**Background**
State technical colleges teach robotics with wheeled vehicles, which can't show legged gaits or coordinated joints. Their joint purchasing office is tendering for a small six-legged walking robot that students can program, take apart and repair. It is a mid-priced teaching product: sound enough for years of lessons, yet affordable by the class set.

**Goals**
- Walk forward and sideways and turn on the spot on level floors, and shift or tilt the body with all feet planted.
- Carry 0.3 kg of students' equipment on top while walking, in steps of at least 25 mm, lifting each foot at least 15 mm.
- Walk for at least 10 minutes on a charge.
- One hand-operated stop must cut power to all drives, even if the software hangs. The control electronics must stay alive.
- Batteries are changed without tools, and a failed drive with hand tools only.

**Constraints**
- Yearly volume: 200 robots.
- Standing, it fits a storage space 450 × 450 mm and 250 mm high.
- Mass with batteries: at most 2.8 kg.
- Drives run on 6 V. The colleges' chargers end in XT60 connectors; mating a tight one takes 40 N.
- Programming leads end in a nine-pin D-sub plug. The colleges' gamepad receiver, 40 × 24 × 11 mm and fed with 5 V, must ride on board.
- Use is indoors and dry, at 10 to 35 °C, on floors with ordinary dust.
- The maker is a small educational-equipment firm. It has printers, a wood and plastics shop, manual and CNC machine tools, and assembly benches. Local suppliers offer casting, moulding, sheet metal work, welding, springs, plating, painting, circuit boards and cable assembly.

**Design reasoning**

**Three joints a leg, and what they must lift**

The body has to shift and tilt while all feet stay planted, so each foot must be free to move in three directions relative to the body. Two joints a leg would save six drives, but the foot could then only travel on a fixed surface around the hip. I take three: a vertical swing axis, then a horizontal lift and a parallel knee. That makes 18 joints, and I want them all alike.

The worst load case is the tripod gait, in which one middle leg stands alone on its side. My mass allowance is 2.15 kg. The servos alone come to 18 × 53.3 g = 960 g and the pack to 300 g. With every bracket, screw and lead the total could approach 2.5 kg, so I size the legs for that plus the 0.3 kg load: 27.5 N.

With upright shins, the middle foot stands 74 mm out from its lift axis and carries about 12.6 N. That is 0.93 N m, less 0.08 for the leg's own weight: nearly the stall torque of a standard hobby servo. So upright shins are for standing on six feet. To walk, I draw the middle feet in to 39 mm and turn the corner legs 60° fore and aft. The corner feet then stand about 95 mm from the centre line and the middle foot 140 mm, so the middle foot carries 27.5 × 95/(95 + 140) = 11 N.

- Knee: the foot lies 35 mm inboard of it, so 11 N × 35 mm = 0.39 N m.
- Lift: at the ends of a 30 mm stride the lever is 41 mm. 0.45 N m less 0.08 for the leg leaves 0.37.
- Swing: it carries no weight. Accelerating 2.8 kg at 1 m/s² through a single leg at 76 mm takes 0.21 N m.

A standard-size metal-geared servo stalls at 0.94 N m on 6 V. I estimate that it runs steadily at 0.4; its maker rates only the stall. Motor, reducer, potentiometer and amplifier come in one case. A micro servo stalling at 0.2 N m couldn't hold the knee. The standard one may, but 0.39 against a guessed 0.4 doesn't show it: its steady torque has to be measured.

**Keeping the leg's weight off the servo's nose**

At the swing joint, 11 N at 70 mm bends the axis with 0.77 N m. A link hung on the horn alone would put all of that into the servo's short output bearing. Instead a C-shaped bracket straddles the servo, with one arm on the horn and the other on a flanged 3 × 8 × 4 mm ball bearing opposite. The arms are 50.4 mm apart between their middles, so the moment becomes a pair of 15 N forces.

The servo sits in a folded cradle, its ears screwed to two posts. A flange behind it holds a clinched M3 standoff for the bearing. The bracket slides on after the servo is screwed down, and the bearing slips in from outside. A 7.9 mm spigot centres the bracket on the horn. Two tapping screws carry the torque: at stall 0.94 N m / 16.7 mm = 56 N each, or 11 MPa on the horn's 2.4 mm of nylon.

Two cradles bolted back to back, crossed, make the hip, with 2 × 14.7 = 29.4 mm between the axes. A long and an offset C bracket, also back to back, make the 74 mm femur. An L bracket, a turned hub, a 38.1 mm tube and a rubber cap finish the shin, 91 mm from knee to tip.

All brackets are 1.6 mm 5052-H32, which takes a 1.6 mm inside bend. If one hip arm takes 12.9 N, the most that a foot carries, at 45 mm, it sees 12.9 × 45 / 10.5 mm³ = 55 MPa, against a yield strength of 160 and a fatigue strength of about 115. The landing after a stop isn't in that sum, and has to be worked out. A robot needs 18 cradles, so 3,600 a year. That isn't enough to repay press tools for four bracket shapes, and a laser and a brake need none. The bearing holes are reamed in line after bending, because the brake's scatter would otherwise tilt the pivots. The brackets are anodised black. The hub is turned and the tube sawn, both from 6061-T6.

**A cage that takes hips, boards and batteries**

A single flat deck is the obvious body. In the same 1.6 mm sheet, 54 mm wide and spanning the 207 mm between the corner hips, it would sag about 1.5 mm under 10 N at its middle. It would also need extra angles, since a bracket for a vertical axis has an upright web. Two upright plates take those webs directly and are stiff in the direction of the weight. I set them 50.8 mm apart on 12 hexagon standoffs. They are 6061-T6, laser-cut flat, 255 mm long and identical.

The middle swing axes stand 72 mm from the centre line, against 60 at the front and 54 at the rear. The front hip brackets stand on 6.35 mm spacers.

The two boards stand back to back. The controller looks out of the left plate's window, with its D-sub socket facing up between the plates. The servo board is on the right. The receiver is taped into the nose.

The pack lies in the belly on a polycarbonate tray, which keeps it off all metal, and slides out at the tail once its strap is open. Its XT60 panel connector sits behind a small bracket flush with the bow. A 40 N push there bends the bracket with 40 × 10.2 / 12.2 mm³ = 33 MPa, a fifth of its yield strength.

**Eighteen stalled servos on one pack**

At 2 A each, 18 stalled servos could ask for 36 A. Through an estimated 38 milliohm of pack, fuse and wire they draw nearer 29 A, and the 6 V falls by 1.1 V. A controller on the same pack would drop out below 5 V. So the logic gets a 9 V block of its own, strapped in the bow.

A panel switch for the full current would be bulky. A miniature one carries 3 mA and works three MOSFETs on the servo board, so opening it cuts all drives whatever the software is doing. The pack's wires are 14 AWG and the fuse is 15 A; walking draws an estimated 11 A, 73% of it.

That fuse never notices a single jammed servo, yet 2 A at 6 V heats the case with 12 W. So each servo's feed has an electronic cut-out of its own on the servo board. Running takes about 2 × 0.4/0.94 = 0.85 A. The cut-out opens after 1 s above 1.2 A, which lets a motor start, and stays open until the stop switch is worked.

Each leg's three leads loop behind its joints. Front and middle leads enter the cage through grommets, with a tie behind each as a stop. The rear ones pass through a clamp at the tail, above the pack's way out. The knee lead is tied to the femur. The loops between hang free so that they can follow the joints.

**Building and mending it**

The standoffs are clinched into bare cradles first, and brackets are bolted together while empty, with a rubber pad under each hip. Then servos go in and femurs slide over them. The cage is closed, boards enter through the belly and the tray at the tail, and the front hips follow with the two battery brackets under their nuts. The legs go on, leads are plugged in, and batteries come last. To change a servo, a student unplugs its lead through the right plate's window and frees it from ties or clamp, takes out the screws along the shaft and the bearing, slides the bracket off and unscrews the ears.

**Against the brief**

- Walking, turning, body shift and tilt: three joints a leg allow the motions; the gaits are to be tested.
- 0.3 kg payload: forward, to be tested. The knee needs 0.39 N m of an estimated 0.4, so a long lesson may overheat it. If it does, the knees need a stronger servo. Sideways, to be tested too, with as little in hand. At the height for walking forward, a middle foot in a 25 mm step would come 12.5 mm further in and carry 27.5 × 107.5/235 = 12.6 N, 47 mm from its knee. That is 0.59 N m, which the servo can hold only briefly; even unladen it is 0.53. So for sideways steps the controller must draw the middle feet in to 33 mm and raise the body 50 mm on all six; that gait isn't in the model yet. At the step's inner end the femur then slopes down by 47°, and the knee stands 74.3 × cos 47° = 50.7 mm out, 30 mm beyond the foot. The foot carries 27.5 × 107.5/229 = 12.9 N, so the knee needs 0.39 N m. At the outer end the lift takes 9.9 N × 45.5 mm = 0.45, less 0.06 for the leg, which hangs closer in: 0.39 again.
- Step and foot lift: met walking forward, 30 mm and 20 mm. Sideways, not shown: 25 mm leaves nothing for slip or play, so a longer step has to be worked out within the knee's torque.
- 10 minutes' walking: to be tested; 2.8 Ah at 11 A gives 15.
- Stop: met. The joints have no brakes, so the body drops 62 mm onto its hips, and 112 mm when it walks sideways. The lift leads loop lowest there, 5 mm below the sheet. So a rubber pad under each hip reaches 10 mm below it and meets the floor first, at the cost of 5 mm of ground clearance. Two M3 screws hold it, with the same washers and nuts as a servo's ears. The landing needs a test, as a hard one may squash the pads by more than the 5 mm that they have in hand. They must then be made deeper.
- Battery and drive changes: met.
- Storage space: met, about 370 × 390 × 204 mm standing. Walking, it is longer.
- Mass: to be weighed; 2.15 kg allowed, perhaps 2.5.
- 6 V, XT60, D-sub and receiver: met.
- Indoor use at 10 to 35 °C: to be tested for heat and dust, as the knees run near their limit and the joints aren't sealed.
- Years of lessons: not shown. The servos' gears and motors need an endurance run, and the horns' nylon threads repeated repairs.
- Price: not costed; parts and work have to be priced at 200 robots a year before the tender.

Some weak spots stay open. The legs have no end stops, so the controller must keep neighbouring legs apart and the front femurs off the nose. Nothing does so if it hangs, so stops for the brackets have to be worked out. A servo held back at just under 1.2 A doesn't open its cut-out, and still heats its case with 7 W. A jammed leg must show that the cut-out opens before the case can burn a hand, and a leg held just short of that must show how hot it gets. If that can burn too, the cut-out needs a lower limit.

The landing, the laden sideways step and the jammed leg must all be tried before release.

design.py (build123d, millimetres) builds the pieces and their assembly, and ends with product, the parts list, where each made piece names the folder of its shop programs. Its other words: bodies: what moves as one, the first standing still; joins: how the copies of a body hold; joints: a tree, each at 0 in the pose drawn; holds_by: the pair that keeps a setting, or hand, or load; cables: drawn only; order: each copy with the way it comes from, and how far; show: about six seconds of the product at work; yearly: how many are made in a year; spec: the ratings, loads, sizes and flows of such a product; drives: what moves each axis; tools: tool points with their payload; balances: it walks, flies, swims or balances. Part 1 of 3:

FILE: design.py
"""Six-legged servo walker of folded aluminium brackets, three driven joints a leg. The front is -x, the left side -y."""
import math
from bisect import bisect
from collections import namedtuple
from itertools import accumulate

from build123d import *


# ---------------------------------------------------------------- bracket system
SHEET = 1.6
BEND_R = 1.6                                # inside
BEND = BEND_R + SHEET                       # from a face's outside to the end of its bend
WIDTH = 24.5                                # of all C and L brackets
BIG_HOLE, SMALL_HOLE, HOLE_CIRCLE = 8, 2.3, 16.7
HOLE_R = HOLE_CIRCLE / 2
M3_HOLE, NO4_HOLE = 3.2, 3.1
NO2_D, NO2_PITCH = 2.18, 0.454              # 2-56 UNC
NO4_D, NO4_PITCH = 2.85, 0.635              # 4-40 UNC
SCREW_SHORT, SCREW_LONG = 6.35, 14.3
SCREW_STUB = 5.56                           # where the tip lies under a servo
NO2_NUT_AF, NO2_NUT_H = 4.76, 1.6

# ---------------------------------------------------------------- standard-size servo
# Heights run along the shaft, from the plane through the cradle's hole patterns.
SERVO_L, SERVO_W, SERVO_H = 40.6, 19.8, 37.8
SHAFT_OFFSET = 10.2                         # from the middle of the case
EAR_PITCH, EAR_ROW, EAR_SPAN, EAR_W, EAR_T, EAR_HOLE = 48, 10, 54.4, 18, 2.5, 4.2
SERVO_BOTTOM, EAR_SEAT, CASE_TOP = -18.3, 8.5, 18.3
BOSS_D, BOSS_TOP = 13, SERVO_BOTTOM + SERVO_H
CASE_CORNER_R, CASE_EDGE_R = 1.5, 0.6
SEAMS = (-12.5, 6)                          # bottom cap, gear cover
LEAD_Z, GROMMET = -13.5, (2.5, 6, 3.6)
LEAD_X = SHAFT_OFFSET - SERVO_L / 2 - GROMMET[0]
SPLINE_D, SPLINE_ROOT, SPLINE_TEETH, SPLINE_TOP = 6, 5.4, 24, 23
JOURNAL_D, JOURNAL_END = 6, 12
HORN_D, HORN_T, HORN_TOP, HORN_HUB, HORN_PILOT = 24, 2.4, 24.8, 9, 1.7
HORN_SPIGOT_D, HORN_SPIGOT_H = 7.9, 0.8     # centres the bracket by its 8 mm hole
HORN_SEAT = SPLINE_TOP + 1                  # under the centre screw
HORN_SCREW_D, HORN_SCREW_PITCH, HORN_SCREW_L = 2.6, 0.45, 6
STALL_TORQUE, SERVO_SPEED = 0.94, 300       # at 6 V
RUNNING_TORQUE = 0.4                        # an estimate; the maker rates only the stall

# ---------------------------------------------------------------- cradle
AXIS_H = 14.7                               # the shaft above the cradle's outer face
CRADLE_L, CRADLE_BACK, CRADLE_FRONT, CRADLE_HEEL = 56, -21.1, 12, -16.5
FLANGE_L, FLANGE_H, FLANGE_HOLE_STEP = 41, 25, 6
POST_W, POST_H, POST_R = 7.3, 22.7, 3.2
TONGUE_L, RELIEF_END = 37.4, 3
END_HOLE, END_HOLE_STEP = M3_HOLE, 10
PAD_W, PAD_CHEEK, PAD_DROP, PAD_IN = 20, 8, 10, 5.5     # under each hip, where the lift lead loops 5 below the cradle

# ---------------------------------------------------------------- pivot opposite the horn: bearing F693ZZ
BEARING_BORE, BEARING_D, BEARING_W, BEARING_RIM_D, BEARING_RIM_T = 3, 8, 4, 9.5, 0.9
BEARING_SEAT, SEAT_MOUTH = 8.02, 8.6        # reamed, H7 once anodised, and countersunk: the bearing slips in by hand
RING_D = 4.6                                # inner ring
PIVOT_D, PIVOT_PITCH, PIVOT_L = 3, 0.5, 8
STUB_D, STUB_L = 4.2, 3                     # self-clinching standoff, flush inside the flange; the inner ring stops on it
STUB_END = CRADLE_BACK + SHEET - STUB_L
LOCK_T, WASHER_T, WASHER_D = 0.6, 0.5, 7
WASHER_BORE, WASHER_NECK = 3.1, 2           # the neck is a push fit in the servo's ear, and centres it on the screw
M3_NUT_AF, M3_NUT_H, TOOTHED_D = 5.5, 2.4, 6.5

# ---------------------------------------------------------------- C and L brackets
C_SPAN = 52
C_MID = HORN_TOP + SHEET - C_SPAN / 2       # a C bracket's middle, along the shaft
LONG_REACH = 45
OFFSET_REACH, OFFSET_SIDE, OFFSET_ANGLE, OFFSET_R = 27, 18.5, 45, 10
WEB_HOLE_PITCH = 36
L_RISE, L_REACH = 23.5, AXIS_H + SHEET      # from the outer faces to the patterns

# ---------------------------------------------------------------- foot
HUB_D, HUB_T, COLLAR_D, COLLAR_H, SPIGOT_D, SPIGOT_L, LEAD_IN = 22, 2.4, 12.4, 1.6, 10, 11, 0.5
TUBE_D, TUBE_WALL, TUBE_L = 12.7, 1.2, 38.1
CROSS_HOLE_AT = 5                           # from the tube's upper end
CAP_D, CAP_BORE, CAP_L, CAP_HOLLOW = 15.2, 12.4, 45, 4
BLISTER_W, BLISTER_OUT, BLISTER_WALL = 5, 9.4, 0.9

# ---------------------------------------------------------------- cage; heights from the top of the swing horns
CAGE_W, HEX_AF = 50.8, 6.35
TAP_DEPTH, TAP_DRILL, TAP_DRILL_DEPTH, TAP_MOUTH = 6, 2.25, 8, 3.3
PLATE_Y = CAGE_W / 2 + SHEET
NOSE_X, BELLY_X, TAIL_X = -153.5, -104, 101.5
ROOF_Z, CHIN_Z, KEEL_Z, SILL_Z = 71, -8.5, -50.4, 25
PLATE_OUTLINE = [(NOSE_X, CHIN_Z, 4), (BELLY_X, CHIN_Z, 4), (BELLY_X, KEEL_Z, 3.5), (TAIL_X, KEEL_Z, 3.5), (TAIL_X, 13.5, 6),
                 (29, ROOF_Z, 8), (-101, ROOF_Z, 20), (NOSE_X, 36.5, 16)]         # x, z, corner radius
PLATE_WINDOWS = [
    [(-146.5, SILL_Z, 2), (-92, SILL_Z, 6), (-66, 51, 4), (-78, 64.5, 6), (-99, 64.5, 14), (-146.5, 33, 8)],
    [(-83, SILL_Z, 1.5), (-49, SILL_Z, 3), (-49, 46.5, 3), (-61.5, 46.5, 4)],
    [(-125, 8, 2.5), (-112, 8, 3), (-102, 18, 1.5), (-125, 18, 2.5)],
    [(-30, 2, 2), (30, 2, 2), (30, 12, 3), (36, 12, 2), (36, 54, 2), (30, 54, 3), (30, 65, 3), (-30, 65, 2),
     (-30, 54, 3), (-41, 54, 3), (-41, 12, 3), (-30, 12, 3)]]
HIP_WEB_X, HIP_WEB_Z = 85, C_MID - HORN_TOP
SPARE_PATTERNS = [(-138, 2.6), (-86, 6), (-54, 58.5), (81, 7), (-23, HIP_WEB_Z), (23, HIP_WEB_Z)]
BOW_X, STERN_X = -100.5, 98
SPARE_HOLES = [(BOW_X, -15), (STERN_X, -15), (84.5, 22.5)]
BAY_X, BAY_Z = 43, -47                      # the standoffs under the pack
GATE_POSTS = ((BAY_X, -2), (68, BAY_Z))     # the pack's strap runs round these
NOSE_POST_X, CHIN_POST_Z = -150, -5
STANDOFFS = [(NOSE_POST_X, 28), (NOSE_POST_X, CHIN_POST_Z), (-90, 67.6), (-32, 67.6), (42.5, 56), (STERN_X, 10), (-BAY_X, -2), GATE_POSTS[0],
             (BOW_X, BAY_Z), GATE_POSTS[1], (-BAY_X, BAY_Z), (BAY_X, BAY_Z)]
SWITCH_X, SWITCH_Z, SWITCH_STEP, SWITCH_HOLE = -54, 14, 13, 6.2
PORT_X, PORT_Z, PORT_D = 44, -13, 12        # where the front and middle legs' leads enter
PORT_BORE, PORT_RIM_D, PORT_RIM_T = 9.5, 15, 1        # grommet
SPACER_D, SPACER_L = 4.8, 6.35              # under the front hip brackets

# ---------------------------------------------------------------- boards, back to back in the cage
BOARD_L, BOARD_W, BOARD_T, BOARD_R, BOARD_HOLE = 76.2, 58.4, 1.6, 2, 3.2
BOARD_HOLES = [(i * 68.6 / 2, k * 50.8 / 2) for i in (-1, 1) for k in (-1, 1)]
BOARD_Z = 33
BOARD_POST = {-1: 19.05, 1: 22.2}           # controller on the left plate, servo board on the right
PIN = 2.54
MODULE_AT, MODULE_L, MODULE_W, MODULE_ROWS, MODULE_PINS = (16.5, -1.5), 37, 17.5, 15.24, 28
SOCKET_H, MODULE_LIFT = 4.5, 1.5
DSUB, DSUB_HOLES, DSUB_SETBACK = (30.8, 12.3, 12.5), 25, 9.12     # D-sub DE-9 serial socket, right-angle
DSUB_AT, DSUB_FLANGE = (13.5, BOARD_W / 2 - DSUB_SETBACK), 0.6
HEADER_X, HEADER_Y = (-19.5, -6.5, 6.5, 19.5), 23     # blocks of four channels along the boards' long edges
HEADER_H, HEADER_PIN, PIN_SIDE, PLUG_H = 2.5, 6, 0.64, 14
MODULE_PIN, CONTACT_GRIP = 0.5, 0.04
SERIAL_AT = {-1: (27.5, -HEADER_Y), 1: (26.5, -14)}   # by board: command, reply and ground, with no supply pin
Terminal = namedtuple("Terminal", "size pitch mouth bore")     # the wire's way in: its height and width
TERMINAL_REACH = 3
SMALL_TERMINAL, LARGE_TERMINAL = Terminal((8, 10, 10), 5, 4, 2.8), Terminal((12.5, 19, 21.5), 9.5, 6, 4.5)
# At the boards' front edges: the board's side, the place on it
TERMINAL_AT = {"controller": (-1, (-33, 7), SMALL_TERMINAL), "pack": (1, (31.5, 0), LARGE_TERMINAL),
               "logic": (1, (33.5, -15.5), SMALL_TERMINAL), "stop": (1, (33.5, 15.5), SMALL_TERMINAL)}
RECEIVER = (24, 11, 40)                     # lies across the nose on the lower standoff, taped to the left plate
RECEIVER_AT = (NOSE_POST_X - 1 + RECEIVER[0] / 2, CHIN_POST_Z + HEX_AF / 2 + RECEIVER[1] / 2)
SWITCH_BODY, SWITCH_LUG, LUG_PITCH = (13, 8, 10), (0.8, 2, 4), 4.7
BUSH_D, BUSH_PITCH, BUSH_L, LEVER_D, LEVER_L, LEVER_PIVOT, LEVER_THROW = 6, 0.75, 7, 2.4, 13, 4, 12
SWITCH_NUT_AF, SWITCH_NUT_H, SWITCH_WASHER_D, SWITCH_WASHER_TEETH = 8, 1.6, 11, 10

# ---------------------------------------------------------------- supply
PACK_CELLS, CELL_D, PACK_W = 5, 23, 44
BLOCK, BLOCK_CLIP = (48.5, 26.5, 17.5), (3, 24, 11)   # IEC 6LR61
PACK_L = PACK_CELLS * CELL_D
STRAP_W, STRAP_T = 12.5, 1.2
# The tray lies on the belly's standoffs; its heights run from its underside. It is bolted to the right plate only, so that no screw
# draws it across its play.
TRAY_T, TRAY_R, TRAY_Z = 2, 2, BAY_Z + HEX_AF / 2
TRAY_PLAY = 0.6                                       # between the plates; its two hot bends scatter by 0.3
TRAY_W, TRAY_BEND = CAGE_W - TRAY_PLAY, TRAY_T + TRAY_R
PACK_Z = TRAY_Z + TRAY_T
TRAY_END, RAIL_START, RAIL_H = 100, -48, 8            # the rails pass under the hip brackets' screw heads, which keep them down
LUG_HOLES, LUG_EDGE, LUG_H = (-66, -59), 4, 7         # the right rail ends in a lug
LUG_Z = RAIL_H - LUG_H / 2
STOP_X, STOP_Y, STOP_W = -PACK_L / 2 - TRAY_T, -10, 22     # the pack's plug passes on the right of the stop
STOP_H, LIP_END = 2 * TRAY_T + CELL_D + 0.5, -44      # its lip reaches over the first cell
STRAP_SLOT, STRAP_SLOT_X = (18, STRAP_W + 2), 66
# Two brackets sit inside the plates, under the nuts of the front hips; their sizes run from that hole pattern and from the plate.
# On the left, the 9 V block stands on a shelf and is strapped to a wall: the strap takes up all sizes from 24.5 x 15.5 to 26.5 x 17.5.
BLOCK_R, BLOCK_OUT = 2, 6                             # it stands clear of the screws' tips
HOLDER_BACK = HIP_WEB_X + STOP_X - 1                  # the wall's outside, 1 ahead of the tray's stop
SHELF_DROP, SHELF_FRONT, HOLDER_TOP = L_REACH, 5, 30
WAIST_L = STRAP_W + 1.5                               # the wall is notched for the strap
# On the right, the XT60 stands on edge behind a web that is flush with the bow, so that its plug is gripped outside the cage;
# the pack's lead therefore loops out further under the chin than one with a loose connector would
COUPLER, COUPLER_PITCH, COUPLER_OUT = (16, 8, 16), 7.2, 11
COUPLER_FLANGE, COUPLER_HOLES = (4, 10, 29), 23
COUPLER_SCREW_D, COUPLER_SCREW_PITCH, COUPLER_SCREW_L, COUPLER_SCREW_HOLE = 2.5, 0.45, 6, 2.7
PLUG_L, PLUG_NOSE, COUPLER_WALL, PLUG_PLAY = 12, 7.5, 0.8, 0.6
PANEL_REACH, PANEL_W, PANEL_H = -BELLY_X - HIP_WEB_X, 31, 19.5
TIE_W, TIE_T = 2.5, 1
FUSE_HOLDER, FUSE_AT = (20, 13, 20), (-65, 1)         # inside the right plate; its cap is pulled toward the nose

# ---------------------------------------------------------------- what holds the leads
TWISTED_D, BUNDLE_STEP = 2.8, 2.9           # one lead; the three of a leg side by side
BUNDLE_W, BUNDLE_H = 9, 3.2
CLAMP, CLAMP_AT = (12, 14, 2 * TIE_T + BUNDLE_H), (94, -7)
FEMUR_TIE_AT = 30                           # from the lift axis

# ---------------------------------------------------------------- links and pose
COXA = 2 * AXIS_H
HIP_DROP = HORN_TOP + HOLE_R + SHAFT_OFFSET
FEMUR = math.hypot(LONG_REACH + OFFSET_REACH, OFFSET_SIDE)
FEMUR_CRANK = math.degrees(math.atan2(OFFSET_SIDE, LONG_REACH + OFFSET_REACH))
ANKLE = SHAFT_OFFSET + HOLE_R + L_RISE      # knee to the L bracket's underside
TUBE_TOP = ANKLE + HUB_T + COLLAR_H
SHIN = TUBE_TOP + CAP_L
FEMUR_RISE = 1                              # degrees above level; the shins stand upright
HIP_Z = SHIN + HIP_DROP - FEMUR * math.sin(math.radians(FEMUR_RISE))
SPLAY, SWING_LIMIT = 45, 55
LIFT_LIMITS = (-55, 90)                     # of the long bracket, from level
KNEE_LIMITS = (-40, 75)                     # from square to the femur
# name, side (-1 left), end (-1 front), degrees turned backward from straight out
STANCE = [("left front", -1, -1, -27), ("left middle", -1, 0, 3), ("left rear", -1, 1, 31),
          ("right front", 1, -1, -29), ("right middle", 1, 0, 0), ("right rear", 1, 1, 30)]

BOTTOM = (Align.CENTER, Align.CENTER, Align.MIN)
TOP = (Align.CENTER, Align.CENTER, Align.MAX)


# ================================================================ sketches
def rounded_polygon(corners):
    """A face through corners (x, y, radius)."""
    with BuildSketch() as face:
        Polygon(*[c[:2] for c in corners], align=None)
        for x, y, radius in corners:
            if radius:
                fillet(face.vertices().sort_by_distance((x, y, 0))[0], radius)
    return face.sketch


def hole_pattern(centre=BIG_HOLE):
    """The bracket system's pattern: a bearing-size hole and four for 2-56 screws."""
    with BuildSketch() as holes:
        Circle(centre / 2)
        with PolarLocations(HOLE_R, 4):
            Circle(SMALL_HOLE / 2)
    return holes.sketch


def bend_section(inside=BEND_R, outside=BEND):
    """A quarter turn of the sheet; its outer faces run along +x and +y from the origin."""
    with BuildSketch() as section:
        with Locations((outside, outside)):
            Circle(outside)
            Circle(inside, mode=Mode.SUBTRACT)
        Rectangle(outside, outside, align=Align.MIN, mode=Mode.INTERSECT)
    return section.sketch


def arm_face(reach, side=0, centre=BIG_HOLE):
    """A bracket's arm from the end of its bend to its round end; x = 0 is the outside of the web."""
    half, slant = WIDTH / 2, math.radians(OFFSET_ANGLE)
    if side:
        kink, shift = reach - side / math.tan(slant), half * math.tan(slant / 2)
        dx, dy = half * math.sin(slant), half * math.cos(slant)
        corners = [(BEND, -half, 0), (kink + shift, -half, OFFSET_R), (reach + dx, side - dy, 0),
                   (reach - dx, side + dy, 0), (kink - shift, half, 0), (BEND, half, 0)]
    else:
        corners = [(BEND, -half, 0), (reach, -half, 0), (reach, half, 0), (BEND, half, 0)]
    with BuildSketch() as arm:
        add(rounded_polygon(corners))
        with Locations((reach, side)):
            Circle(half)
            add(hole_pattern(centre), mode=Mode.SUBTRACT)
    return arm.sketch


def web_face():
    with BuildSketch() as web:
        Rectangle(WIDTH, C_SPAN - 2 * BEND)
        add(hole_pattern(), mode=Mode.SUBTRACT)
        with GridLocations(0, WEB_HOLE_PITCH, 1, 2):
            Circle(M3_HOLE / 2, mode=Mode.SUBTRACT)
    return web.sketch


def cradle_base_face():
    end, post, tongue, flange = CRADLE_L / 2, CRADLE_L / 2 - POST_W, TONGUE_L / 2, FLANGE_L / 2
    right = [(flange, CRADLE_BACK + BEND, 0), (flange, CRADLE_HEEL, 0.8), (end, CRADLE_HEEL, 3), (end, EAR_SEAT - BEND, 0),
             (post, EAR_SEAT - BEND, 0), (post, RELIEF_END, 0.8), (tongue, RELIEF_END, 0.8), (tongue, CRADLE_FRONT, 3)]
    with BuildSketch() as base:
        add(rounded_polygon(right + [(-x, y, r) for x, y, r in reversed(right)]))
        with GridLocations(HOLE_CIRCLE, 0, 2, 1):
            add(hole_pattern(), mode=Mode.SUBTRACT)
        with Locations((0, -END_HOLE_STEP / 2)), GridLocations(EAR_PITCH, END_HOLE_STEP, 2, 2):
            Circle(END_HOLE / 2, mode=Mode.SUBTRACT)
    return base.sketch


def cradle_flange_face():
    """Behind the servo, with its spare holes."""
    half = FLANGE_L / 2
    with BuildSketch() as flange:
        add(rounded_polygon([(-half, BEND, 0), (half, BEND, 0), (half, FLANGE_H, 3), (-half, FLANGE_H, 3)]))
        with Locations((0, AXIS_H)):
            Circle(M3_HOLE / 2, mode=Mode.SUBTRACT)
            with GridLocations(2 * SHAFT_OFFSET, 2 * FLANGE_HOLE_STEP, 2, 2):
                Circle(SMALL_HOLE / 2, mode=Mode.SUBTRACT)
    return flange.sketch


def cradle_posts_face():
    """The two posts for a standard servo's ears, 48 x 10."""
    outer, inner = CRADLE_L / 2, CRADLE_L / 2 - POST_W
    with BuildSketch() as posts:
        add(rounded_polygon([(inner, BEND, 0), (outer, BEND, 0), (outer, POST_H, POST_R), (inner, POST_H, POST_R)]))
        mirror(about=Plane.YZ)
        with Locations((0, AXIS_H)), GridLocations(EAR_PITCH, EAR_ROW, 2, 2):
            Circle(M3_HOLE / 2, mode=Mode.SUBTRACT)
    return posts.sketch


def side_plate_face():
    with BuildSketch() as plate:
        add(rounded_polygon(PLATE_OUTLINE))
        for window in PLATE_WINDOWS:
            add(rounded_polygon(window), mode=Mode.SUBTRACT)
        with Locations(*SPARE_PATTERNS, *[(end * HIP_WEB_X, HIP_WEB_Z) for end in (-1, 0, 1)]):
            add(hole_pattern(), mode=Mode.SUBTRACT)
        with Locations(*STANDOFFS, *SPARE_HOLES, *[(x, BOARD_Z + z) for x, z in BOARD_HOLES]):
            Circle(NO4_HOLE / 2, mode=Mode.SUBTRACT)
        with Locations(*[(x, TRAY_Z + LUG_Z) for x in LUG_HOLES]):   # for the tray
            Circle(SMALL_HOLE / 2, mode=Mode.SUBTRACT)
        with Locations((SWITCH_X, SWITCH_Z), (SWITCH_X - SWITCH_STEP, SWITCH_Z)):
            Circle(SWITCH_HOLE / 2, mode=Mode.SUBTRACT)
        with Locations((-PORT_X, PORT_Z), (PORT_X, PORT_Z)):
            Circle(PORT_D / 2, mode=Mode.SUBTRACT)
    return plate.sketch


def tray_floor_face():
    """With the strap's slot; it narrows to the stop."""
    half, front = TRAY_W / 2 - TRAY_BEND, STOP_X + TRAY_BEND
    with BuildSketch() as floor:
        Polygon((front, STOP_Y - STOP_W / 2), (RAIL_START, -half), (TRAY_END, -half), (TRAY_END, half), (RAIL_START, half),
                (front, STOP_Y + STOP_W / 2), align=None)
        with Locations((STRAP_SLOT_X, 0)):
            RectangleRounded(*STRAP_SLOT, 2, mode=Mode.SUBTRACT)
    return floor.sketch


def tray_rail_face(lug):
    tip, heel, low = LUG_HOLES[0] - LUG_EDGE, LUG_HOLES[1] + LUG_EDGE, RAIL_H - LUG_H
    front = ([(tip, RAIL_H, 2), (tip, low, 2), (heel, low, 1), (heel + TRAY_BEND - low, TRAY_BEND, 2)] if lug
             else [(RAIL_START, RAIL_H, 3), (RAIL_START, TRAY_BEND, 0)])
    with BuildSketch() as rail:
        add(rounded_polygon(front + [(TRAY_END, TRAY_BEND, 0), (TRAY_END, RAIL_H, 2)]))
        if lug:
            with Locations(*[(x, LUG_Z) for x in LUG_HOLES]):
                Circle(SMALL_HOLE / 2, mode=Mode.SUBTRACT)
    return rail.sketch


# The 9 V block's holder: its bends end at these lines, with a relief of one thickness where they would meet.
WALL_ROOT, SHELF_ROOT = BEND - HOLDER_BACK, BEND - SHELF_DROP
WALL_LOW, SHELF_BACK = SHELF_ROOT + SHEET, WALL_ROOT + SHEET


def holder_foot_face():
    half = WIDTH / 2
    with BuildSketch() as foot:
        add(rounded_polygon([(SHELF_BACK, SHELF_ROOT, 0), (SHELF_FRONT, SHELF_ROOT, 0), (half, SHELF_ROOT + half - SHELF_FRONT, 4),
                             (half, half, 8), (WALL_ROOT, half, 0), (WALL_ROOT, WALL_LOW, 0), (SHELF_BACK, WALL_LOW, 0.8)]))
        add(hole_pattern(), mode=Mode.SUBTRACT)
    return foot.sketch


def holder_wall_face():
    """x runs up, y away from the plate; the waist is as wide as the flat of the block's narrow side."""
    low, high, near, far = WIDTH / 2, WIDTH / 2 + WAIST_L, BLOCK_OUT, BLOCK_OUT + BLOCK[2]
    return rounded_polygon([(WALL_LOW, BEND, 0), (low, BEND, 0), (low, near + BLOCK_R, 0.8), (high, near + BLOCK_R, 0.8), (high, near, 0.8),
                            (HOLDER_TOP, near, 2), (HOLDER_TOP, far, 2), (high, far, 0.8), (high, far - BLOCK_R, 0.8),
                            (low, far - BLOCK_R, 0.8), (low, far, 0.8), (WALL_LOW, far, 2)])


def holder_shelf_face():
    far = BLOCK_OUT + BLOCK[2]
    return rounded_polygon([(SHELF_BACK, BEND, 0), (SHELF_FRONT, BEND, 0), (SHELF_FRONT, far, 2), (SHELF_BACK, far, 2)])


def panel_foot_face():
    root, half = PANEL_REACH - BEND, PANEL_W / 2
    with BuildSketch() as foot:
        add(rounded_polygon([(-WIDTH / 2, -half, 8), (root, -half, 0), (root, half, 0), (-WIDTH / 2, half, 8)]))
        add(hole_pattern(), mode=Mode.SUBTRACT)
    return foot.sketch


def panel_web_face():
    """y runs away from the plate. The window passes an XT60 plug."""
    half = PANEL_W / 2
    with BuildSketch() as web:
        add(rounded_polygon([(-half, BEND, 0), (half, BEND, 0), (half, PANEL_H, 3), (-half, PANEL_H, 3)]))
        with Locations((0, COUPLER_OUT)):
            RectangleRounded(COUPLER[2] + PLUG_PLAY, COUPLER[1] + PLUG_PLAY, 0.5, mode=Mode.SUBTRACT)
            with GridLocations(COUPLER_HOLES, 0, 2, 1):
                Circle(COUPLER_SCREW_HOLE / 2, mode=Mode.SUBTRACT)
    return web.sketch


def spline_section():
    """Servo spline, 24 teeth."""
    corners = [((SPLINE_ROOT if k % 2 else SPLINE_D) / 2, math.pi * k / SPLINE_TEETH) for k in range(2 * SPLINE_TEETH)]
    with BuildSketch() as section:
        Polygon(*[(r * math.cos(a), r * math.sin(a)) for r, a in corners], align=None)
    return section.sketch


# ================================================================ made pieces
def make_side_plate():
    with BuildPart() as plate:
        extrude(side_plate_face(), amount=SHEET, dir=(0, 0, 1))
    return plate.part


def make_cradle():
    """Base on z = 0, the servo's shaft along +y."""
    with BuildPart() as cradle:
        extrude(cradle_base_face(), amount=SHEET, dir=(0, 0, 1))
        with BuildSketch(Plane.YZ), Locations((CRADLE_BACK, 0)):
            add(bend_section())
        extrude(amount=FLANGE_L / 2, both=True)
        with BuildSketch(Plane.XZ.offset(-CRADLE_BACK)):
            add(cradle_flange_face())
            with Locations((0, AXIS_H)), GridLocations(2 * SHAFT_OFFSET, 0, 2, 1):   # a pivot under either end's shaft
                Circle(STUB_D / 2, mode=Mode.SUBTRACT)
        extrude(amount=-SHEET)
        with BuildSketch(Plane.YZ.offset(CRADLE_L / 2 - POST_W), Plane.YZ.offset(-CRADLE_L / 2)), Locations((EAR_SEAT, 0)):
            add(bend_section(), rotation=90)
        extrude(amount=POST_W)
        with BuildSketch(Plane.XZ.offset(-EAR_SEAT)):
            add(cradle_posts_face())
        extrude(amount=SHEET)
    return cradle.part


def c_bracket(reach, side):
    """Web on x = 0, arms toward +x. Either arm takes a horn or the 8 mm pivot bearing."""
    with BuildPart() as bracket:
        with BuildSketch(Plane.YZ):
            add(web_face())
        extrude(amount=SHEET)
        with BuildSketch(Plane.XZ):
            with Locations((0, -C_SPAN / 2)):
                add(bend_section())
            mirror(about=Plane.XZ)
        extrude(amount=WIDTH / 2, both=True)
        with BuildSketch(Plane.XY.offset(-C_SPAN / 2), Plane.XY.offset(C_SPAN / 2 - SHEET)):
            add(arm_face(reach, side, BEARING_SEAT))
        extrude(amount=SHEET)
        with Locations(Pos(reach, side, C_SPAN / 2), Pos(reach, side, -C_SPAN / 2) * Rot(180, 0, 0)):
            Cone(0, SEAT_MOUTH / 2, SEAT_MOUTH / 2, align=TOP, mode=Mode.SUBTRACT)
    return bracket.part


def make_long_c_bracket():
    return c_bracket(LONG_REACH, 0)


def make_offset_c_bracket():
    return c_bracket(OFFSET_REACH, OFFSET_SIDE)


def make_l_bracket():
    """The foot lies on z = 0 toward +x, the upright on x = 0."""
    with BuildPart() as bracket:
        extrude(arm_face(L_REACH), amount=SHEET, dir=(0, 0, 1))
        with BuildSketch(Plane.XZ):
            add(bend_section())
        extrude(amount=WIDTH / 2, both=True)
        with BuildSketch(Plane.YZ):
            add(arm_face(L_RISE), rotation=90)
        extrude(amount=SHEET)
    return bracket.part


def make_tube_hub():
    """Flange on z = 0, spigot toward +z."""
    shoulder = HUB_T + COLLAR_H
    with BuildPart() as hub:
        Cylinder(HUB_D / 2, HUB_T, align=BOTTOM)
        Cylinder(COLLAR_D / 2, shoulder, align=BOTTOM)
        Cylinder(SPIGOT_D / 2, shoulder + SPIGOT_L, align=BOTTOM)
        chamfer(hub.edges().group_by(Axis.Z)[-1], LEAD_IN)
        with PolarLocations(HOLE_R, 4):
            Cylinder(SMALL_HOLE / 2, HUB_T, align=BOTTOM, mode=Mode.SUBTRACT)
        with Locations((0, 0, shoulder + CROSS_HOLE_AT)):
            Cylinder(NO4_D / 2, HUB_D, rotation=(0, 90, 0), mode=Mode.SUBTRACT)
    return hub.part


def make_foot_tube():
    with BuildPart() as tube:
        with BuildSketch():
            Circle(TUBE_D / 2)
            Circle(TUBE_D / 2 - TUBE_WALL, mode=Mode.SUBTRACT)
        extrude(amount=TUBE_L)
        with BuildSketch(Plane.YZ), Locations((0, CROSS_HOLE_AT)):
            Circle(NO4_HOLE / 2)
        extrude(amount=TUBE_D, mode=Mode.SUBTRACT)
    return tube.part


def make_foot_cap():
    """Mouth on z = 0, tip toward +z; the tube ends on a shoulder inside."""
    radius, hollow = CAP_D / 2, TUBE_D / 2 - TUBE_WALL
    with BuildPart() as cap:
        with BuildSketch(Plane.XZ):
            add(rounded_polygon([(0, 0, 0), (radius, 0, 0), (radius, CAP_L, radius - 1), (0, CAP_L, 0)]))
        revolve(axis=Axis.Z)
        with Locations((BLISTER_OUT - BLISTER_W / 2 - 1, 0, 0)):
            Cylinder(BLISTER_W / 2 + 1 + BLISTER_WALL, CROSS_HOLE_AT + BLISTER_W / 2, align=BOTTOM)
            with Locations((0, 0, CROSS_HOLE_AT + BLISTER_W / 2)):
                Cone(BLISTER_W / 2 + 1 + BLISTER_WALL, 1, 2 * BLISTER_W, align=BOTTOM)
        with BuildSketch(Plane.XZ):
            add(rounded_polygon([(0, 0, 0), (CAP_BORE / 2 + LEAD_IN, 0, 0), (CAP_BORE / 2, LEAD_IN, 0), (CAP_BORE / 2, TUBE_L, 0),
                                 (hollow, TUBE_L, 0), (hollow, TUBE_L + CAP_HOLLOW, CAP_HOLLOW - 0.5), (0, TUBE_L + CAP_HOLLOW, 0)]))
        revolve(axis=Axis.Z, mode=Mode.SUBTRACT)
        with BuildSketch():
            RectangleRounded(BLISTER_OUT, BLISTER_W, 0.5, align=(Align.MIN, Align.CENTER))
        extrude(amount=CROSS_HOLE_AT + BLISTER_W / 2, mode=Mode.SUBTRACT)
    return cap.part


def make_hip_pad():
    """The lift cradle's lower end stands on x = 0, with its outer face on z = 0; +x is down."""
    with BuildPart() as pad:
        with BuildSketch(Plane.XZ):
            add(rounded_polygon([(-PAD_CHEEK, -EAR_T, 0), (PAD_DROP, -EAR_T, 2), (PAD_DROP, PAD_IN, 2), (0, PAD_IN, 0), (0, 0, 0),
                                 (-PAD_CHEEK, 0, 0)]))
        extrude(amount=PAD_W / 2, both=True)
        with Locations(((EAR_PITCH - CRADLE_L) / 2, 0, 0)), GridLocations(0, END_HOLE_STEP, 1, 2):
            Cylinder(EAR_HOLE / 2, 2 * EAR_T, mode=Mode.SUBTRACT)
    return pad.part


def make_battery_tray():
    """Keeps the pack off all metal: floor on z = 0, a rail on each side, and a stop in front that is folded back over the first cell."""
    with BuildPart() as tray:
        extrude(tray_floor_face(), amount=TRAY_T, dir=(0, 0, 1))
        with BuildSketch(Plane.YZ.offset(RAIL_START)):
            with Locations((-TRAY_W / 2, 0)):
                add(bend_section(TRAY_R, TRAY_BEND))
            mirror(about=Plane.YZ)
        extrude(amount=TRAY_END - RAIL_START)
        for face, lug in ((-TRAY_W / 2, True), (TRAY_W / 2 - TRAY_T, False)):
            with BuildSketch(Plane.XZ.offset(face)):
                add(tray_rail_face(lug))
            extrude(amount=TRAY_T)
        with BuildSketch(Plane.XZ.offset(-STOP_Y)):
            with Locations((STOP_X, 0)):
                add(bend_section(TRAY_R, TRAY_BEND))
            with Locations((STOP_X, TRAY_BEND)):
                Rectangle(TRAY_T, STOP_H - 2 * TRAY_BEND, align=Align.MIN)
            with Locations((STOP_X, STOP_H)):
                add(bend_section(TRAY_R, TRAY_BEND), rotation=-90)
            with Locations((LIP_END, STOP_H)):
                Rectangle(LIP_END - STOP_X - TRAY_BEND, TRAY_T, align=Align.MAX)
        extrude(amount=STOP_W / 2, both=True)
    return tray.part


def make_logic_battery_holder():
    """For an upright 9 V block (IEC 6LR61). The foot lies on z = 0 about its hole pattern; +x is forward, +y up."""
    with BuildPart() as holder:
        extrude(holder_foot_face(), amount=SHEET, dir=(0, 0, 1))
        with BuildSketch(Plane.XZ.offset(-WIDTH / 2)), Locations((-HOLDER_BACK, 0)):
            add(bend_section())
        extrude(amount=WIDTH / 2 - WALL_LOW)
        with BuildSketch(Plane.YZ.offset(-HOLDER_BACK)):
            add(holder_wall_face())
        extrude(amount=SHEET)
        with BuildSketch(Plane.YZ.offset(SHELF_BACK)), Locations((-SHELF_DROP, 0)):
            add(bend_section())
        extrude(amount=SHELF_FRONT - SHELF_BACK)
        with BuildSketch(Plane.XZ.offset(SHELF_DROP)):
            add(holder_shelf_face())
        extrude(amount=-SHEET)
    return holder.part


def make_coupler_bracket():
    """The foot lies on z = 0 about its hole pattern, the web toward +x."""
    with BuildPart() as bracket:
        extrude(panel_foot_face(), amount=SHEET, dir=(0, 0, 1))
        with BuildSketch(Plane.XZ), Locations((PANEL_REACH, 0)):
            add(bend_section(), rotation=90)
        extrude(amount=PANEL_W / 2, both=True)
        with BuildSketch(Plane.YZ.offset(PANEL_REACH)):
            add(panel_web_face())
        extrude(amount=-SHEET)
    return bracket.part


def standoff(length):
    """Hexagon bar, tapped 4-40 at both ends."""
    with BuildPart() as post:
        with BuildSketch():
            RegularPolygon(HEX_AF / 2, 6, major_radius=False)
        extrude(amount=length)
        with Locations(Plane.XY.offset(length), Plane.XY.rotated((180, 0, 0))):
            Cylinder(NO4_D / 2, TAP_DEPTH, align=TOP, mode=Mode.SUBTRACT)
            Cone(0, TAP_MOUTH / 2, TAP_MOUTH / 2, align=TOP, mode=Mode.SUBTRACT)
            Cylinder(TAP_DRILL / 2, TAP_DRILL_DEPTH, align=TOP, mode=Mode.SUBTRACT)
            with Locations((0, 0, -TAP_DRILL_DEPTH)):
                Cone(0, TAP_DRILL / 2, 0.3 * TAP_DRILL, align=TOP, mode=Mode.SUBTRACT)
    return post.part


def make_cross_standoff():
    return standoff(CAGE_W)


def make_controller_standoff():
    return standoff(BOARD_POST[-1])


def make_servo_board_standoff():
    return standoff(BOARD_POST[1])


def bare_board(*more_holes):
    with BuildPart() as board:
        with BuildSketch():
            RectangleRounded(BOARD_L, BOARD_W, BOARD_R)
            with Locations(*BOARD_HOLES, *more_holes):
                Circle(BOARD_HOLE / 2, mode=Mode.SUBTRACT)
        extrude(amount=BOARD_T)
    return board.part


def make_controller_board():
    return bare_board(*[(DSUB_AT[0] + side * DSUB_HOLES / 2, DSUB_AT[1]) for side in (-1, 1)])


def make_servo_board():
    return bare_board()


# ================================================================ bought pieces
def make_servo_case():
    """The shaft is the z axis; the case's long end points to +x. Motor, gears, potentiometer and amplifier are inside."""
    head, tail = SHAFT_OFFSET - SERVO_L / 2, SHAFT_OFFSET + SERVO_L / 2
    with BuildPart() as case:
        with Locations((SHAFT_OFFSET, 0, SERVO_BOTTOM)):
            Box(SERVO_L, SERVO_W, CASE_TOP - SERVO_BOTTOM, align=BOTTOM)
        fillet(case.edges().filter_by(Axis.Z), CASE_CORNER_R)
        fillet(case.edges().filter_by(Plane.XY), CASE_EDGE_R)
        with BuildSketch(Plane.XZ):                                  # the gear cover falls away over the motor
            Polygon((tail - 4, CASE_TOP), (tail, CASE_TOP - 3.5), (tail, CASE_TOP), align=None)
        extrude(amount=SERVO_W, both=True, mode=Mode.SUBTRACT)
        with BuildSketch(*[Plane.XY.offset(z) for z in SEAMS]), Locations((SHAFT_OFFSET, 0)):
            Rectangle(SERVO_L + 1, SERVO_W + 1)
            RectangleRounded(SERVO_L - 0.5, SERVO_W - 0.5, 1.25, mode=Mode.SUBTRACT)
        extrude(amount=0.3, mode=Mode.SUBTRACT)
        with BuildSketch(Plane.XY.offset(EAR_SEAT)), Locations((SHAFT_OFFSET, 0)):
            RectangleRounded(EAR_SPAN, EAR_W, 1.5)
            with GridLocations(EAR_PITCH, EAR_ROW, 2, 2):
                Circle(EAR_HOLE / 2, mode=Mode.SUBTRACT)
        extrude(amount=EAR_T)
        with BuildSketch(Plane.XZ):                                  # a rib on each ear
            ear = EAR_SEAT + EAR_T
            Polygon((head - 6, ear), (tail + 6, ear), (tail, ear + 2), (head, ear + 2), align=None)
        extrude(amount=0.7, both=True)
        with BuildSketch(Plane.XY.offset(CASE_TOP)):                 # bearing boss and gear hump
            Circle(BOSS_D / 2)
            with Locations((BOSS_D, 0)):
                RectangleRounded(2 * BOSS_D - 2, BOSS_D + 2, 2)
        extrude(amount=BOSS_TOP - CASE_TOP)
        with Locations((head, 0, LEAD_Z)):
            Box(*GROMMET, align=(Align.MAX, Align.CENTER, Align.CENTER))
        with Locations((SHAFT_OFFSET, 0, SERVO_BOTTOM)), GridLocations(SERVO_L - 6, SERVO_W - 6, 2, 2):   # case screws
            Cylinder(1.9, 1.6, align=BOTTOM, mode=Mode.SUBTRACT)
            with Locations((0, 0, 0.3)):
                Cylinder(1.6, 1.3, align=BOTTOM)
                for turn in (0, 90):
                    Box(2, 0.5, 0.8, rotation=(0, 0, turn), align=BOTTOM, mode=Mode.SUBTRACT)
        with Locations((0, 0, JOURNAL_END)):
            Cylinder(JOURNAL_D / 2 + 0.03, BOSS_TOP - JOURNAL_END, align=BOTTOM, mode=Mode.SUBTRACT)
    return case.part


def make_servo_output():
    with BuildPart() as shaft:
        with Locations((0, 0, JOURNAL_END)):
            Cylinder(JOURNAL_D / 2, BOSS_TOP - JOURNAL_END, align=BOTTOM)
        with BuildSketch(Plane.XY.offset(BOSS_TOP)):
            add(spline_section())
        extrude(amount=SPLINE_TOP - BOSS_TOP)
        with Locations((0, 0, SPLINE_TOP)):
            Cylinder(HORN_SCREW_D / 2, HORN_SCREW_L, align=TOP, mode=Mode.SUBTRACT)
    return shaft.part


def make_servo_horn():
    with BuildPart() as horn:
        with Locations((0, 0, HORN_TOP)):
            Cylinder(HORN_SPIGOT_D / 2, HORN_SPIGOT_H, align=BOTTOM)
        chamfer(horn.edges().group_by(Axis.Z)[-1], 0.3)
        with Locations((0, 0, HORN_TOP)):
            Cylinder(HORN_D / 2, HORN_T, align=TOP)
            Cylinder(HORN_HUB / 2, HORN_TOP - BOSS_TOP - 0.4, align=TOP)
            Cylinder(HORN_SCREW_D / 2 + 0.1, HORN_T, align=TOP, mode=Mode.SUBTRACT)
            with PolarLocations(HOLE_R, 4):
                Cylinder(HORN_PILOT / 2, HORN_T, align=TOP, mode=Mode.SUBTRACT)
        with Locations((0, 0, HORN_SEAT)):
            Cylinder(2.8, HORN_T, align=BOTTOM, mode=Mode.SUBTRACT)
        with BuildSketch(Plane.XY.offset(BOSS_TOP)):
            add(spline_section())
        extrude(amount=SPLINE_TOP - BOSS_TOP, mode=Mode.SUBTRACT)
    return horn.part


def screw(d, length, head_d, head_h, dome, key=None, point=0):
    """Bears on z = 0, shank toward -z; a cross recess, or a hexagon socket for that key."""
    with BuildPart() as part:
        Cylinder(head_d / 2, head_h, align=BOTTOM)
        fillet(part.edges().group_by(Axis.Z)[-1], dome)
        Cylinder(d / 2, length, align=TOP)
        chamfer(part.edges().group_by(Axis.Z)[0], point or d / 10)
        with BuildSketch(Plane.XY.offset(head_h)):
            if key:
                RegularPolygon(key / 2, 6, major_radius=False)
            else:
                Rectangle(head_d / 2, head_d / 8)
                Rectangle(head_d / 8, head_d / 2)
        extrude(amount=-0.6 * head_h, mode=Mode.SUBTRACT)
    return part.part


def nut(d, across, height):
    with BuildPart() as part:
        with BuildSketch():
            RegularPolygon(across / 2, 6, major_radius=False)
            Circle(d / 2, mode=Mode.SUBTRACT)
        extrude(amount=height)
    return part.part


def make_ear_nut():
    """M3 nut on its captive toothed washer. It runs on freely until the teeth bite into the post, and so needs no spanner."""
    with BuildPart() as part:
        add(ring(3, TOOTHED_D, LOCK_T))
        with Locations((0, 0, LOCK_T)):
            add(nut(3, M3_NUT_AF, M3_NUT_H))
    return part.part


def make_ear_washer():
    """Lies on z = 0, its neck toward -z."""
    with BuildPart() as washer:
        with Locations((0, 0, -WASHER_NECK)):
            Cylinder(EAR_HOLE / 2, WASHER_NECK, align=BOTTOM)
        chamfer(washer.edges().group_by(Axis.Z)[0], 0.3)
        Cylinder(WASHER_D / 2, WASHER_T, align=BOTTOM)
        Cylinder(WASHER_BORE / 2, 2 * WASHER_NECK, mode=Mode.SUBTRACT)
    return washer.part


def make_pivot_screw():
    """M3 button head on its captive spring washer, which bears on z = 0."""
    with BuildPart() as part:
        Cylinder(2.8, LOCK_T, align=BOTTOM)
        with Locations((0, 0, LOCK_T)):
            add(screw(PIVOT_D, PIVOT_L, 5.7, 1.65, 1.3, key=2))
    return part.part


def make_switch_washer():
    with BuildPart() as washer:
        with BuildSketch():
            Circle(SWITCH_WASHER_D / 2)
            Circle(BUSH_D / 2 + 0.2, mode=Mode.SUBTRACT)
            with PolarLocations(SWITCH_WASHER_D / 2, SWITCH_WASHER_TEETH):
                Rectangle(2.4, 1.2, mode=Mode.SUBTRACT)
        extrude(amount=WASHER_T)
    return washer.part


def ring(bore, outside, height):
    with BuildPart() as part:
        Cylinder(outside / 2, height, align=BOTTOM)
        Cylinder(bore / 2, height, align=BOTTOM, mode=Mode.SUBTRACT)
    return part.part


def make_bearing_outer():
    """Outer ring with its rim on top, balls and shields."""
    with BuildPart() as outer:
        Cylinder(BEARING_D / 2, BEARING_W, align=BOTTOM)
        with Locations((0, 0, BEARING_W)):
            Cylinder(BEARING_RIM_D / 2, BEARING_RIM_T, align=TOP)
        Cylinder(RING_D / 2 + 0.03, BEARING_W, align=BOTTOM, mode=Mode.SUBTRACT)
        with Locations((0, 0, 0), (0, 0, BEARING_W)):
            Cylinder(BEARING_D / 2 - 0.6, 0.6, mode=Mode.SUBTRACT)
    return outer.part


def make_switch_body():
    """Miniature toggle switch; the panel's inner face is z = 0."""
    slope = math.tan(math.radians(LEVER_THROW))
    throat = LEVER_D / 2 / math.cos(math.radians(LEVER_THROW)) + 0.01
    with BuildPart() as switch:
        Box(*SWITCH_BODY, align=TOP)
        Cylinder(BUSH_D / 2, BUSH_L, align=BOTTOM)
        with Locations((0, 0, -SWITCH_BODY[2])), GridLocations(LUG_PITCH, 0, 2, 1):
            Box(*SWITCH_LUG, align=TOP)
        with Locations((0, 0, LEVER_PIVOT)):
            Sphere(0.75 * LEVER_D + 0.03, mode=Mode.SUBTRACT)
            Cone(throat, throat + slope * BUSH_L, BUSH_L, align=BOTTOM, mode=Mode.SUBTRACT)
    return switch.part


def make_switch_lever():
    with BuildPart() as lever:
        Cylinder(LEVER_D / 2, LEVER_L, align=BOTTOM)
        fillet(lever.edges().group_by(Axis.Z)[-1], LEVER_D / 2 - 0.2)
        Sphere(0.75 * LEVER_D)
    return lever.part


def screw_terminal(kind):
    """Two poles; the wires enter from +x."""
    length, _, height = kind.size
    with BuildPart() as terminal:
        Box(*kind.size, align=BOTTOM)
        chamfer(terminal.edges().filter_by(Axis.Y).group_by(Axis.Z)[-1], 1.5)
        with GridLocations(0, kind.pitch, 1, 2):
            with Locations((length / 2, 0, kind.mouth)):
                Box(2 * TERMINAL_REACH, kind.bore, kind.bore, mode=Mode.SUBTRACT)
            with Locations((0, 0, height)):
                Cylinder(kind.bore / 2 + 0.4, 2, align=TOP, mode=Mode.SUBTRACT)
            with Locations((0, 0, height - 2)):                      # slotted screw heads
                Cylinder(kind.bore / 2, 1.2, align=BOTTOM)
                Box(kind.bore, 0.6, 1.2, align=BOTTOM, mode=Mode.SUBTRACT)
    return terminal.part


def make_receiver():
    with BuildPart() as receiver:
        Box(*RECEIVER, align=BOTTOM)
        fillet(receiver.edges().filter_by(Axis.Z), 3)
    return receiver.part


def make_serial_socket():
    """DE-9; the origin lies between its board locks, and the shell stands out over the board's edge."""
    face = Plane.XZ.offset(-DSUB_SETBACK)
    with BuildPart() as socket:
        with Locations((0, DSUB_SETBACK, 0)):
            Box(*DSUB, align=(Align.CENTER, Align.MAX, Align.MIN))
        with Locations((0, DSUB_SETBACK - 5, 2.5)), GridLocations(DSUB[0] - 6, 0, 2, 1):
            Box(6, DSUB[1], DSUB[2], align=(Align.CENTER, Align.MAX, Align.MIN), mode=Mode.SUBTRACT)
        with GridLocations(DSUB_HOLES, 0, 2, 1):
            Cylinder(BOARD_HOLE / 2 - 0.1, 3, align=TOP)
        with BuildSketch(face), Locations((0, DSUB[2] / 2)):         # the shell's flange
            RectangleRounded(DSUB[0], DSUB[2], 1)
        extrude(amount=-DSUB_FLANGE)
        with BuildSketch(face) as shell, Locations((0, DSUB[2] / 2)):
            Trapezoid(17.2, 7.9, 80, rotation=180)
            fillet(shell.vertices(), 2.5)
        extrude(amount=-6)
        with BuildSketch(face.offset(-6)), Locations((0, DSUB[2] / 2)):
            for contacts, row in ((5, 1.42), (4, -1.42)):
                with Locations((0, row)), GridLocations(2.77, 0, contacts, 1):
                    Circle(0.55)
        extrude(amount=5, mode=Mode.SUBTRACT)
        with BuildSketch(face.offset(-DSUB_FLANGE)), Locations((0, DSUB[2] / 2)), GridLocations(DSUB_HOLES, 0, 2, 1):
            Circle(NO4_D / 2)
        extrude(amount=4, mode=Mode.SUBTRACT)
    return socket.part


def make_module_socket():
    """DIP-28, 15.24 between the rows."""
    with BuildPart() as socket:
        Box(MODULE_PINS / 2 * PIN, MODULE_W, SOCKET_H, align=BOTTOM)
        with Locations((0, 0, SOCKET_H)), GridLocations(PIN, MODULE_ROWS, MODULE_PINS // 2, 2):
            Box(MODULE_PIN - CONTACT_GRIP, MODULE_PIN - CONTACT_GRIP, 3, align=TOP, mode=Mode.SUBTRACT)
    return socket.part


def make_processor_module():
    """Stands on the socket's top, z = 0."""
    with BuildPart() as module:
        with Locations((0, 0, MODULE_LIFT)):
            Box(MODULE_L, MODULE_W, BOARD_T, align=BOTTOM)
        with GridLocations(0, MODULE_ROWS, 1, 2):
            Box(MODULE_PINS / 2 * PIN, 2, MODULE_LIFT, align=BOTTOM)
        with Locations((0, 0, -3)), GridLocations(PIN, MODULE_ROWS, MODULE_PINS // 2, 2):
            Box(MODULE_PIN, MODULE_PIN, 3 + MODULE_LIFT + BOARD_T + 0.6, align=BOTTOM)
        with Locations((0, 0, MODULE_LIFT + BOARD_T)):
            for x, y, side, height in ((3, 0, 9, 1.4), (-6, 3, 3.5, 1.2), (-12, -2, 4, 1.5), (12.5, 2, 3, 1)):
                with Locations((x, y)):
                    Box(side, side, height, align=BOTTOM)
    return module.part


def pin_header(channels):
    """Three pins a channel, at 2.54."""
    with BuildPart() as header:
        Box(channels * PIN, 3 * PIN, HEADER_H, align=BOTTOM)
        with GridLocations(PIN, PIN, channels, 3):
            Box(PIN_SIDE, PIN_SIDE, HEADER_H + HEADER_PIN, align=BOTTOM)
    return header.part


def make_servo_plug():
    """Three-way plug; its two bevelled corners mark the signal wire."""
    with BuildPart() as plug:
        Box(PIN - 0.1, 3 * PIN, PLUG_H, align=BOTTOM)
        chamfer(plug.edges().filter_by(Axis.Z).group_by(Axis.Y)[-1], 0.5)
        with GridLocations(0, PIN, 1, 3):
            Box(PIN_SIDE - CONTACT_GRIP, PIN_SIDE - CONTACT_GRIP, HEADER_PIN + 1, align=BOTTOM, mode=Mode.SUBTRACT)
    return plug.part


def make_battery_pack():
    """Five sub-C cells side by side in shrink wrap."""
    with BuildPart() as pack:
        with BuildSketch(Plane.XZ), Locations((0, CELL_D / 2)):
            SlotOverall(PACK_L, CELL_D)
        extrude(amount=PACK_W / 2, both=True)
        fillet(pack.edges().filter_by(Plane.XZ), 1.5)
    return pack.part


def make_logic_battery():
    """9 V block."""
    with BuildPart() as block:
        Box(*BLOCK, align=BOTTOM)
        fillet(block.edges().filter_by(Axis.X), BLOCK_R)
        with Locations((-BLOCK[0] / 2, 0, BLOCK[2] / 2)):            # its snap clip, a part of its own that pulls off
            Box(*BLOCK_CLIP, align=(Align.MAX, Align.CENTER, Align.CENTER))
    return block.part


def make_logic_battery_strap():
    """Hook-and-loop strap round the 9 V block and the holder's waist behind it; the block's axis is z."""
    with BuildPart() as strap:
        with BuildSketch(), Locations((-SHEET / 2, 0)):
            for out, mode in ((STRAP_T, Mode.ADD), (0, Mode.SUBTRACT)):
                RectangleRounded(BLOCK[1] + SHEET + 2 * out, BLOCK[2] + 2 * out, BLOCK_R + out, mode=mode)
        extrude(amount=STRAP_W / 2, both=True)
    return strap.part

def make_battery_strap():
    """Hook-and-loop strap round two standoffs behind the pack; its front run presses the last cell down and toward the stop."""
    upper, lower = (Vector(post) for post in GATE_POSTS)
    cell, post = Vector((PACK_L - CELL_D) / 2, PACK_Z + CELL_D / 2), HEX_AF / 2 / math.cos(math.radians(30))
    back, reach = (lower - upper).normalized().rotate(Axis.Z, 90), CELL_D / 2 + STRAP_T
    # from the cell's centre to where the strap leaves it for each standoff
    up, down = ((end - cell).normalized().rotate(Axis.Z, way * math.degrees(math.acos((reach + post) / (end - cell).length)))
                for end, way in ((upper, -1), (lower, 1)))
    with BuildPart() as strap:
        with BuildSketch(Plane.XZ):
            for out, mode in ((STRAP_T, Mode.ADD), (0, Mode.SUBTRACT)):
                r, q = post + out, reach - out
                with BuildLine():
                    rear = Line(lower + back * r, upper + back * r)
                    TangentArc(rear @ 1, upper - up * r, tangent=rear % 1)
                    front = Line(upper - up * r, cell + up * q)
                    TangentArc(front @ 1, cell + down * q, tangent=front % 1)
                    front = Line(cell + down * q, lower - down * r)
                    TangentArc(front @ 1, rear @ 0, tangent=front % 1)
                make_face(mode=mode)
        extrude(amount=STRAP_W / 2, both=True)
    return strap.part


def coupler_section(inset):
    """On edge; its two bevelled corners key the plug."""
    _, width, height = COUPLER
    with BuildSketch() as section:
        Rectangle(width - 2 * inset, height - 2 * inset)
        chamfer(section.vertices().group_by(Axis.Y)[-1], 2 - inset / 2)
    return section.sketch


def make_battery_coupler():
    """The robot's half, for a panel; its mouth is x = 0 and faces -x. The flange has two threaded brass inserts."""
    with BuildPart() as coupler:
        with BuildSketch(Plane.YZ):
            add(coupler_section(0))
        extrude(amount=COUPLER[0])
        with BuildSketch(Plane.YZ):
            RectangleRounded(*COUPLER_FLANGE[1:], 3)
            with GridLocations(0, COUPLER_HOLES, 1, 2):
                Circle(COUPLER_SCREW_D / 2, mode=Mode.SUBTRACT)
        extrude(amount=COUPLER_FLANGE[0])
        with BuildSketch(Plane.YZ):
            add(coupler_section(COUPLER_WALL))
        extrude(amount=PLUG_NOSE, mode=Mode.SUBTRACT)
    return coupler.part


def make_battery_plug():
    """The pack's half, with a ribbed grip."""
    with BuildPart() as plug:
        with BuildSketch(Plane.YZ):
            add(coupler_section(COUPLER_WALL - CONTACT_GRIP / 2))
        extrude(amount=PLUG_NOSE - 0.2)
        chamfer(plug.edges().group_by(Axis.X)[-1], LEAD_IN)
        with BuildSketch(Plane.YZ):
            add(coupler_section(0))
        extrude(amount=-PLUG_L)
        with Locations((-2 * PLUG_L / 3, 0, 0)), GridLocations(2, COUPLER[1], 3, 2):
            Box(1, 1, COUPLER[2] - 6, mode=Mode.SUBTRACT)
    return plug.part


def make_fuse_holder():
    """In-line holder for a mini blade fuse, with its cap toward +z."""
    with BuildPart() as holder:
        Box(FUSE_HOLDER[0], FUSE_HOLDER[1], FUSE_HOLDER[2] / 2, align=BOTTOM)
        Box(FUSE_HOLDER[0] - 3, FUSE_HOLDER[1] - 3, FUSE_HOLDER[2], align=BOTTOM)
        fillet(holder.edges().filter_by(Axis.Z), 2)
    return holder.part


def make_grommet():
    """The plate's inner face is z = 0."""
    with BuildPart() as grommet:
        with Locations((0, 0, -PORT_RIM_T)):
            add(ring(PORT_BORE, PORT_RIM_D, SHEET + 2 * PORT_RIM_T))
        fillet(grommet.edges().filter_by(GeomType.CIRCLE), 0.4)
        add(ring(PORT_D, PORT_RIM_D + 1, SHEET), mode=Mode.SUBTRACT)
    return grommet.part


def tie_loop(inside, head):
    """A cable tie drawn tight round a section, with its head at that place."""
    with BuildPart() as tie:
        with BuildSketch():
            add(inside)
            offset(amount=TIE_T)
            with Locations(head):
                Rectangle(4.5, 3.5, align=(Align.CENTER, Align.MIN))
            add(inside, mode=Mode.SUBTRACT)
        extrude(amount=TIE_W)
    return tie.part


def make_stop_tie():
    """Round a leg's three leads, behind the grommet and too large to pass it."""
    return tie_loop(RectangleRounded(BUNDLE_W, BUNDLE_H, 1), (0, BUNDLE_H / 2))


def make_femur_tie():
    """Round the long bracket's rear arm and the knee lead on its outer face, y = 0."""
    half = WIDTH / 2
    inside = Polygon((-half, 0), (-half, -SHEET), (half, -SHEET), (half, 0), (TWISTED_D / 2, TWISTED_D), (-TWISTED_D / 2, TWISTED_D), align=None)
    return tie_loop(inside, (half - 3, 0))


def make_lead_clamp():
    """Stuck on at z = 0; three leads pass along x."""
    with BuildPart() as clamp:
        Box(*CLAMP, align=BOTTOM)
        chamfer(clamp.edges().filter_by(Axis.X).group_by(Axis.Z)[-1], 2)
        with Locations((0, 0, TIE_T)):
            Box(CLAMP[0], BUNDLE_W, BUNDLE_H, align=BOTTOM, mode=Mode.SUBTRACT)
    return clamp.part


# ================================================================ where everything stands
def frame(origin, x, z):
    return Location(Plane(origin, x_dir=x, z_dir=z))


def way(place, direction):
    """A direction of that place, in the product's frame."""
    return (place * Pos(direction)).position - place.position


def point(place, at=(0, 0, 0)):
    return tuple(round(v, 3) for v in (place * Pos(*at)).position)


OVER = Rot(180, 0, 0)
# A servo in its cradle, with the C bracket that straddles it; output is the servo's frame turned with that bracket.
Joint = namedtuple("Joint", "name cradle servo bracket output case_body horn_body")
Leg = namedtuple("Leg", "name side end stance coxa femur shin swing lift knee")


def servo_joint(name, cradle, shaft_end, bracket, case_body, horn_body):
    servo = cradle * frame((shaft_end * SHAFT_OFFSET, 0, AXIS_H), (-shaft_end, 0, 0), (0, 1, 0))
    output = frame(servo.position, way(bracket, (1, 0, 0)), way(servo, (0, 0, 1)))
    return Joint(name, cradle, servo, bracket, output, case_body, horn_body)


def lay_out_leg(name, side, end, stance):
    """Lift and knee horns face forward. The swing servo's long end points backward, on the rear legs forward."""
    turn = -1 if end > 0 else 1
    web = (end * HIP_WEB_X, side * (PLATE_Y + (SPACER_L if end < 0 else 0)), HIP_Z + HIP_WEB_Z)
    hip_bracket = frame(web, (0, side, 0), (0, 0, -side * end or 1))
    axis = point(hip_bracket, (OFFSET_REACH, OFFSET_SIDE, 0) if end else (LONG_REACH, 0, 0))
    coxa = Pos(axis[0], axis[1], HIP_Z) * Rot(0, 0, side * (90 - stance))
    middle = -side * turn * (SHAFT_OFFSET - HOLE_R)
    femur = coxa * Pos(COXA, middle, -HIP_DROP) * Rot(0, -FEMUR_RISE - FEMUR_CRANK, 0)
    shin = femur * Pos(LONG_REACH + OFFSET_REACH, 0, -OFFSET_SIDE) * Rot(0, FEMUR_RISE + FEMUR_CRANK, 0)
    webs = (LONG_REACH, side * C_MID, 0)
    swing = servo_joint(f"{name} swing", coxa * frame((AXIS_H, -side * turn * SHAFT_OFFSET, -HORN_TOP), (0, -1, 0), (-1, 0, 0)),
                        -side * turn, hip_bracket, f"{name} hip", "cage")
    lift = servo_joint(f"{name} lift", coxa * frame((AXIS_H, middle, -HORN_TOP - HOLE_R), (0, 0, -side), (1, 0, 0)),
                       side, femur * frame(webs, (-1, 0, 0), (0, 1, 0)), f"{name} hip", f"{name} femur")
    knee = servo_joint(f"{name} knee", shin * frame((AXIS_H, 0, -SHAFT_OFFSET), (0, 0, side), (-1, 0, 0)),
                       side, femur * frame(webs, (1, 0, 0), (0, 1, 0)), f"{name} shin", f"{name} femur")
    return Leg(name, side, end, stance, coxa, femur, shin, swing, lift, knee)


LEGS = [lay_out_leg(*row) for row in STANCE]
JOINTS = [joint for leg in LEGS for joint in (leg.swing, leg.lift, leg.knee)]
CAGE = Pos(0, 0, HIP_Z)
SIDES = (-1, 1)
PLACES = {}                                 # piece: [(location, body, set that it goes in with), ...]


def put(piece, place, body, where):
    PLACES.setdefault(piece, []).append((place, body, where))
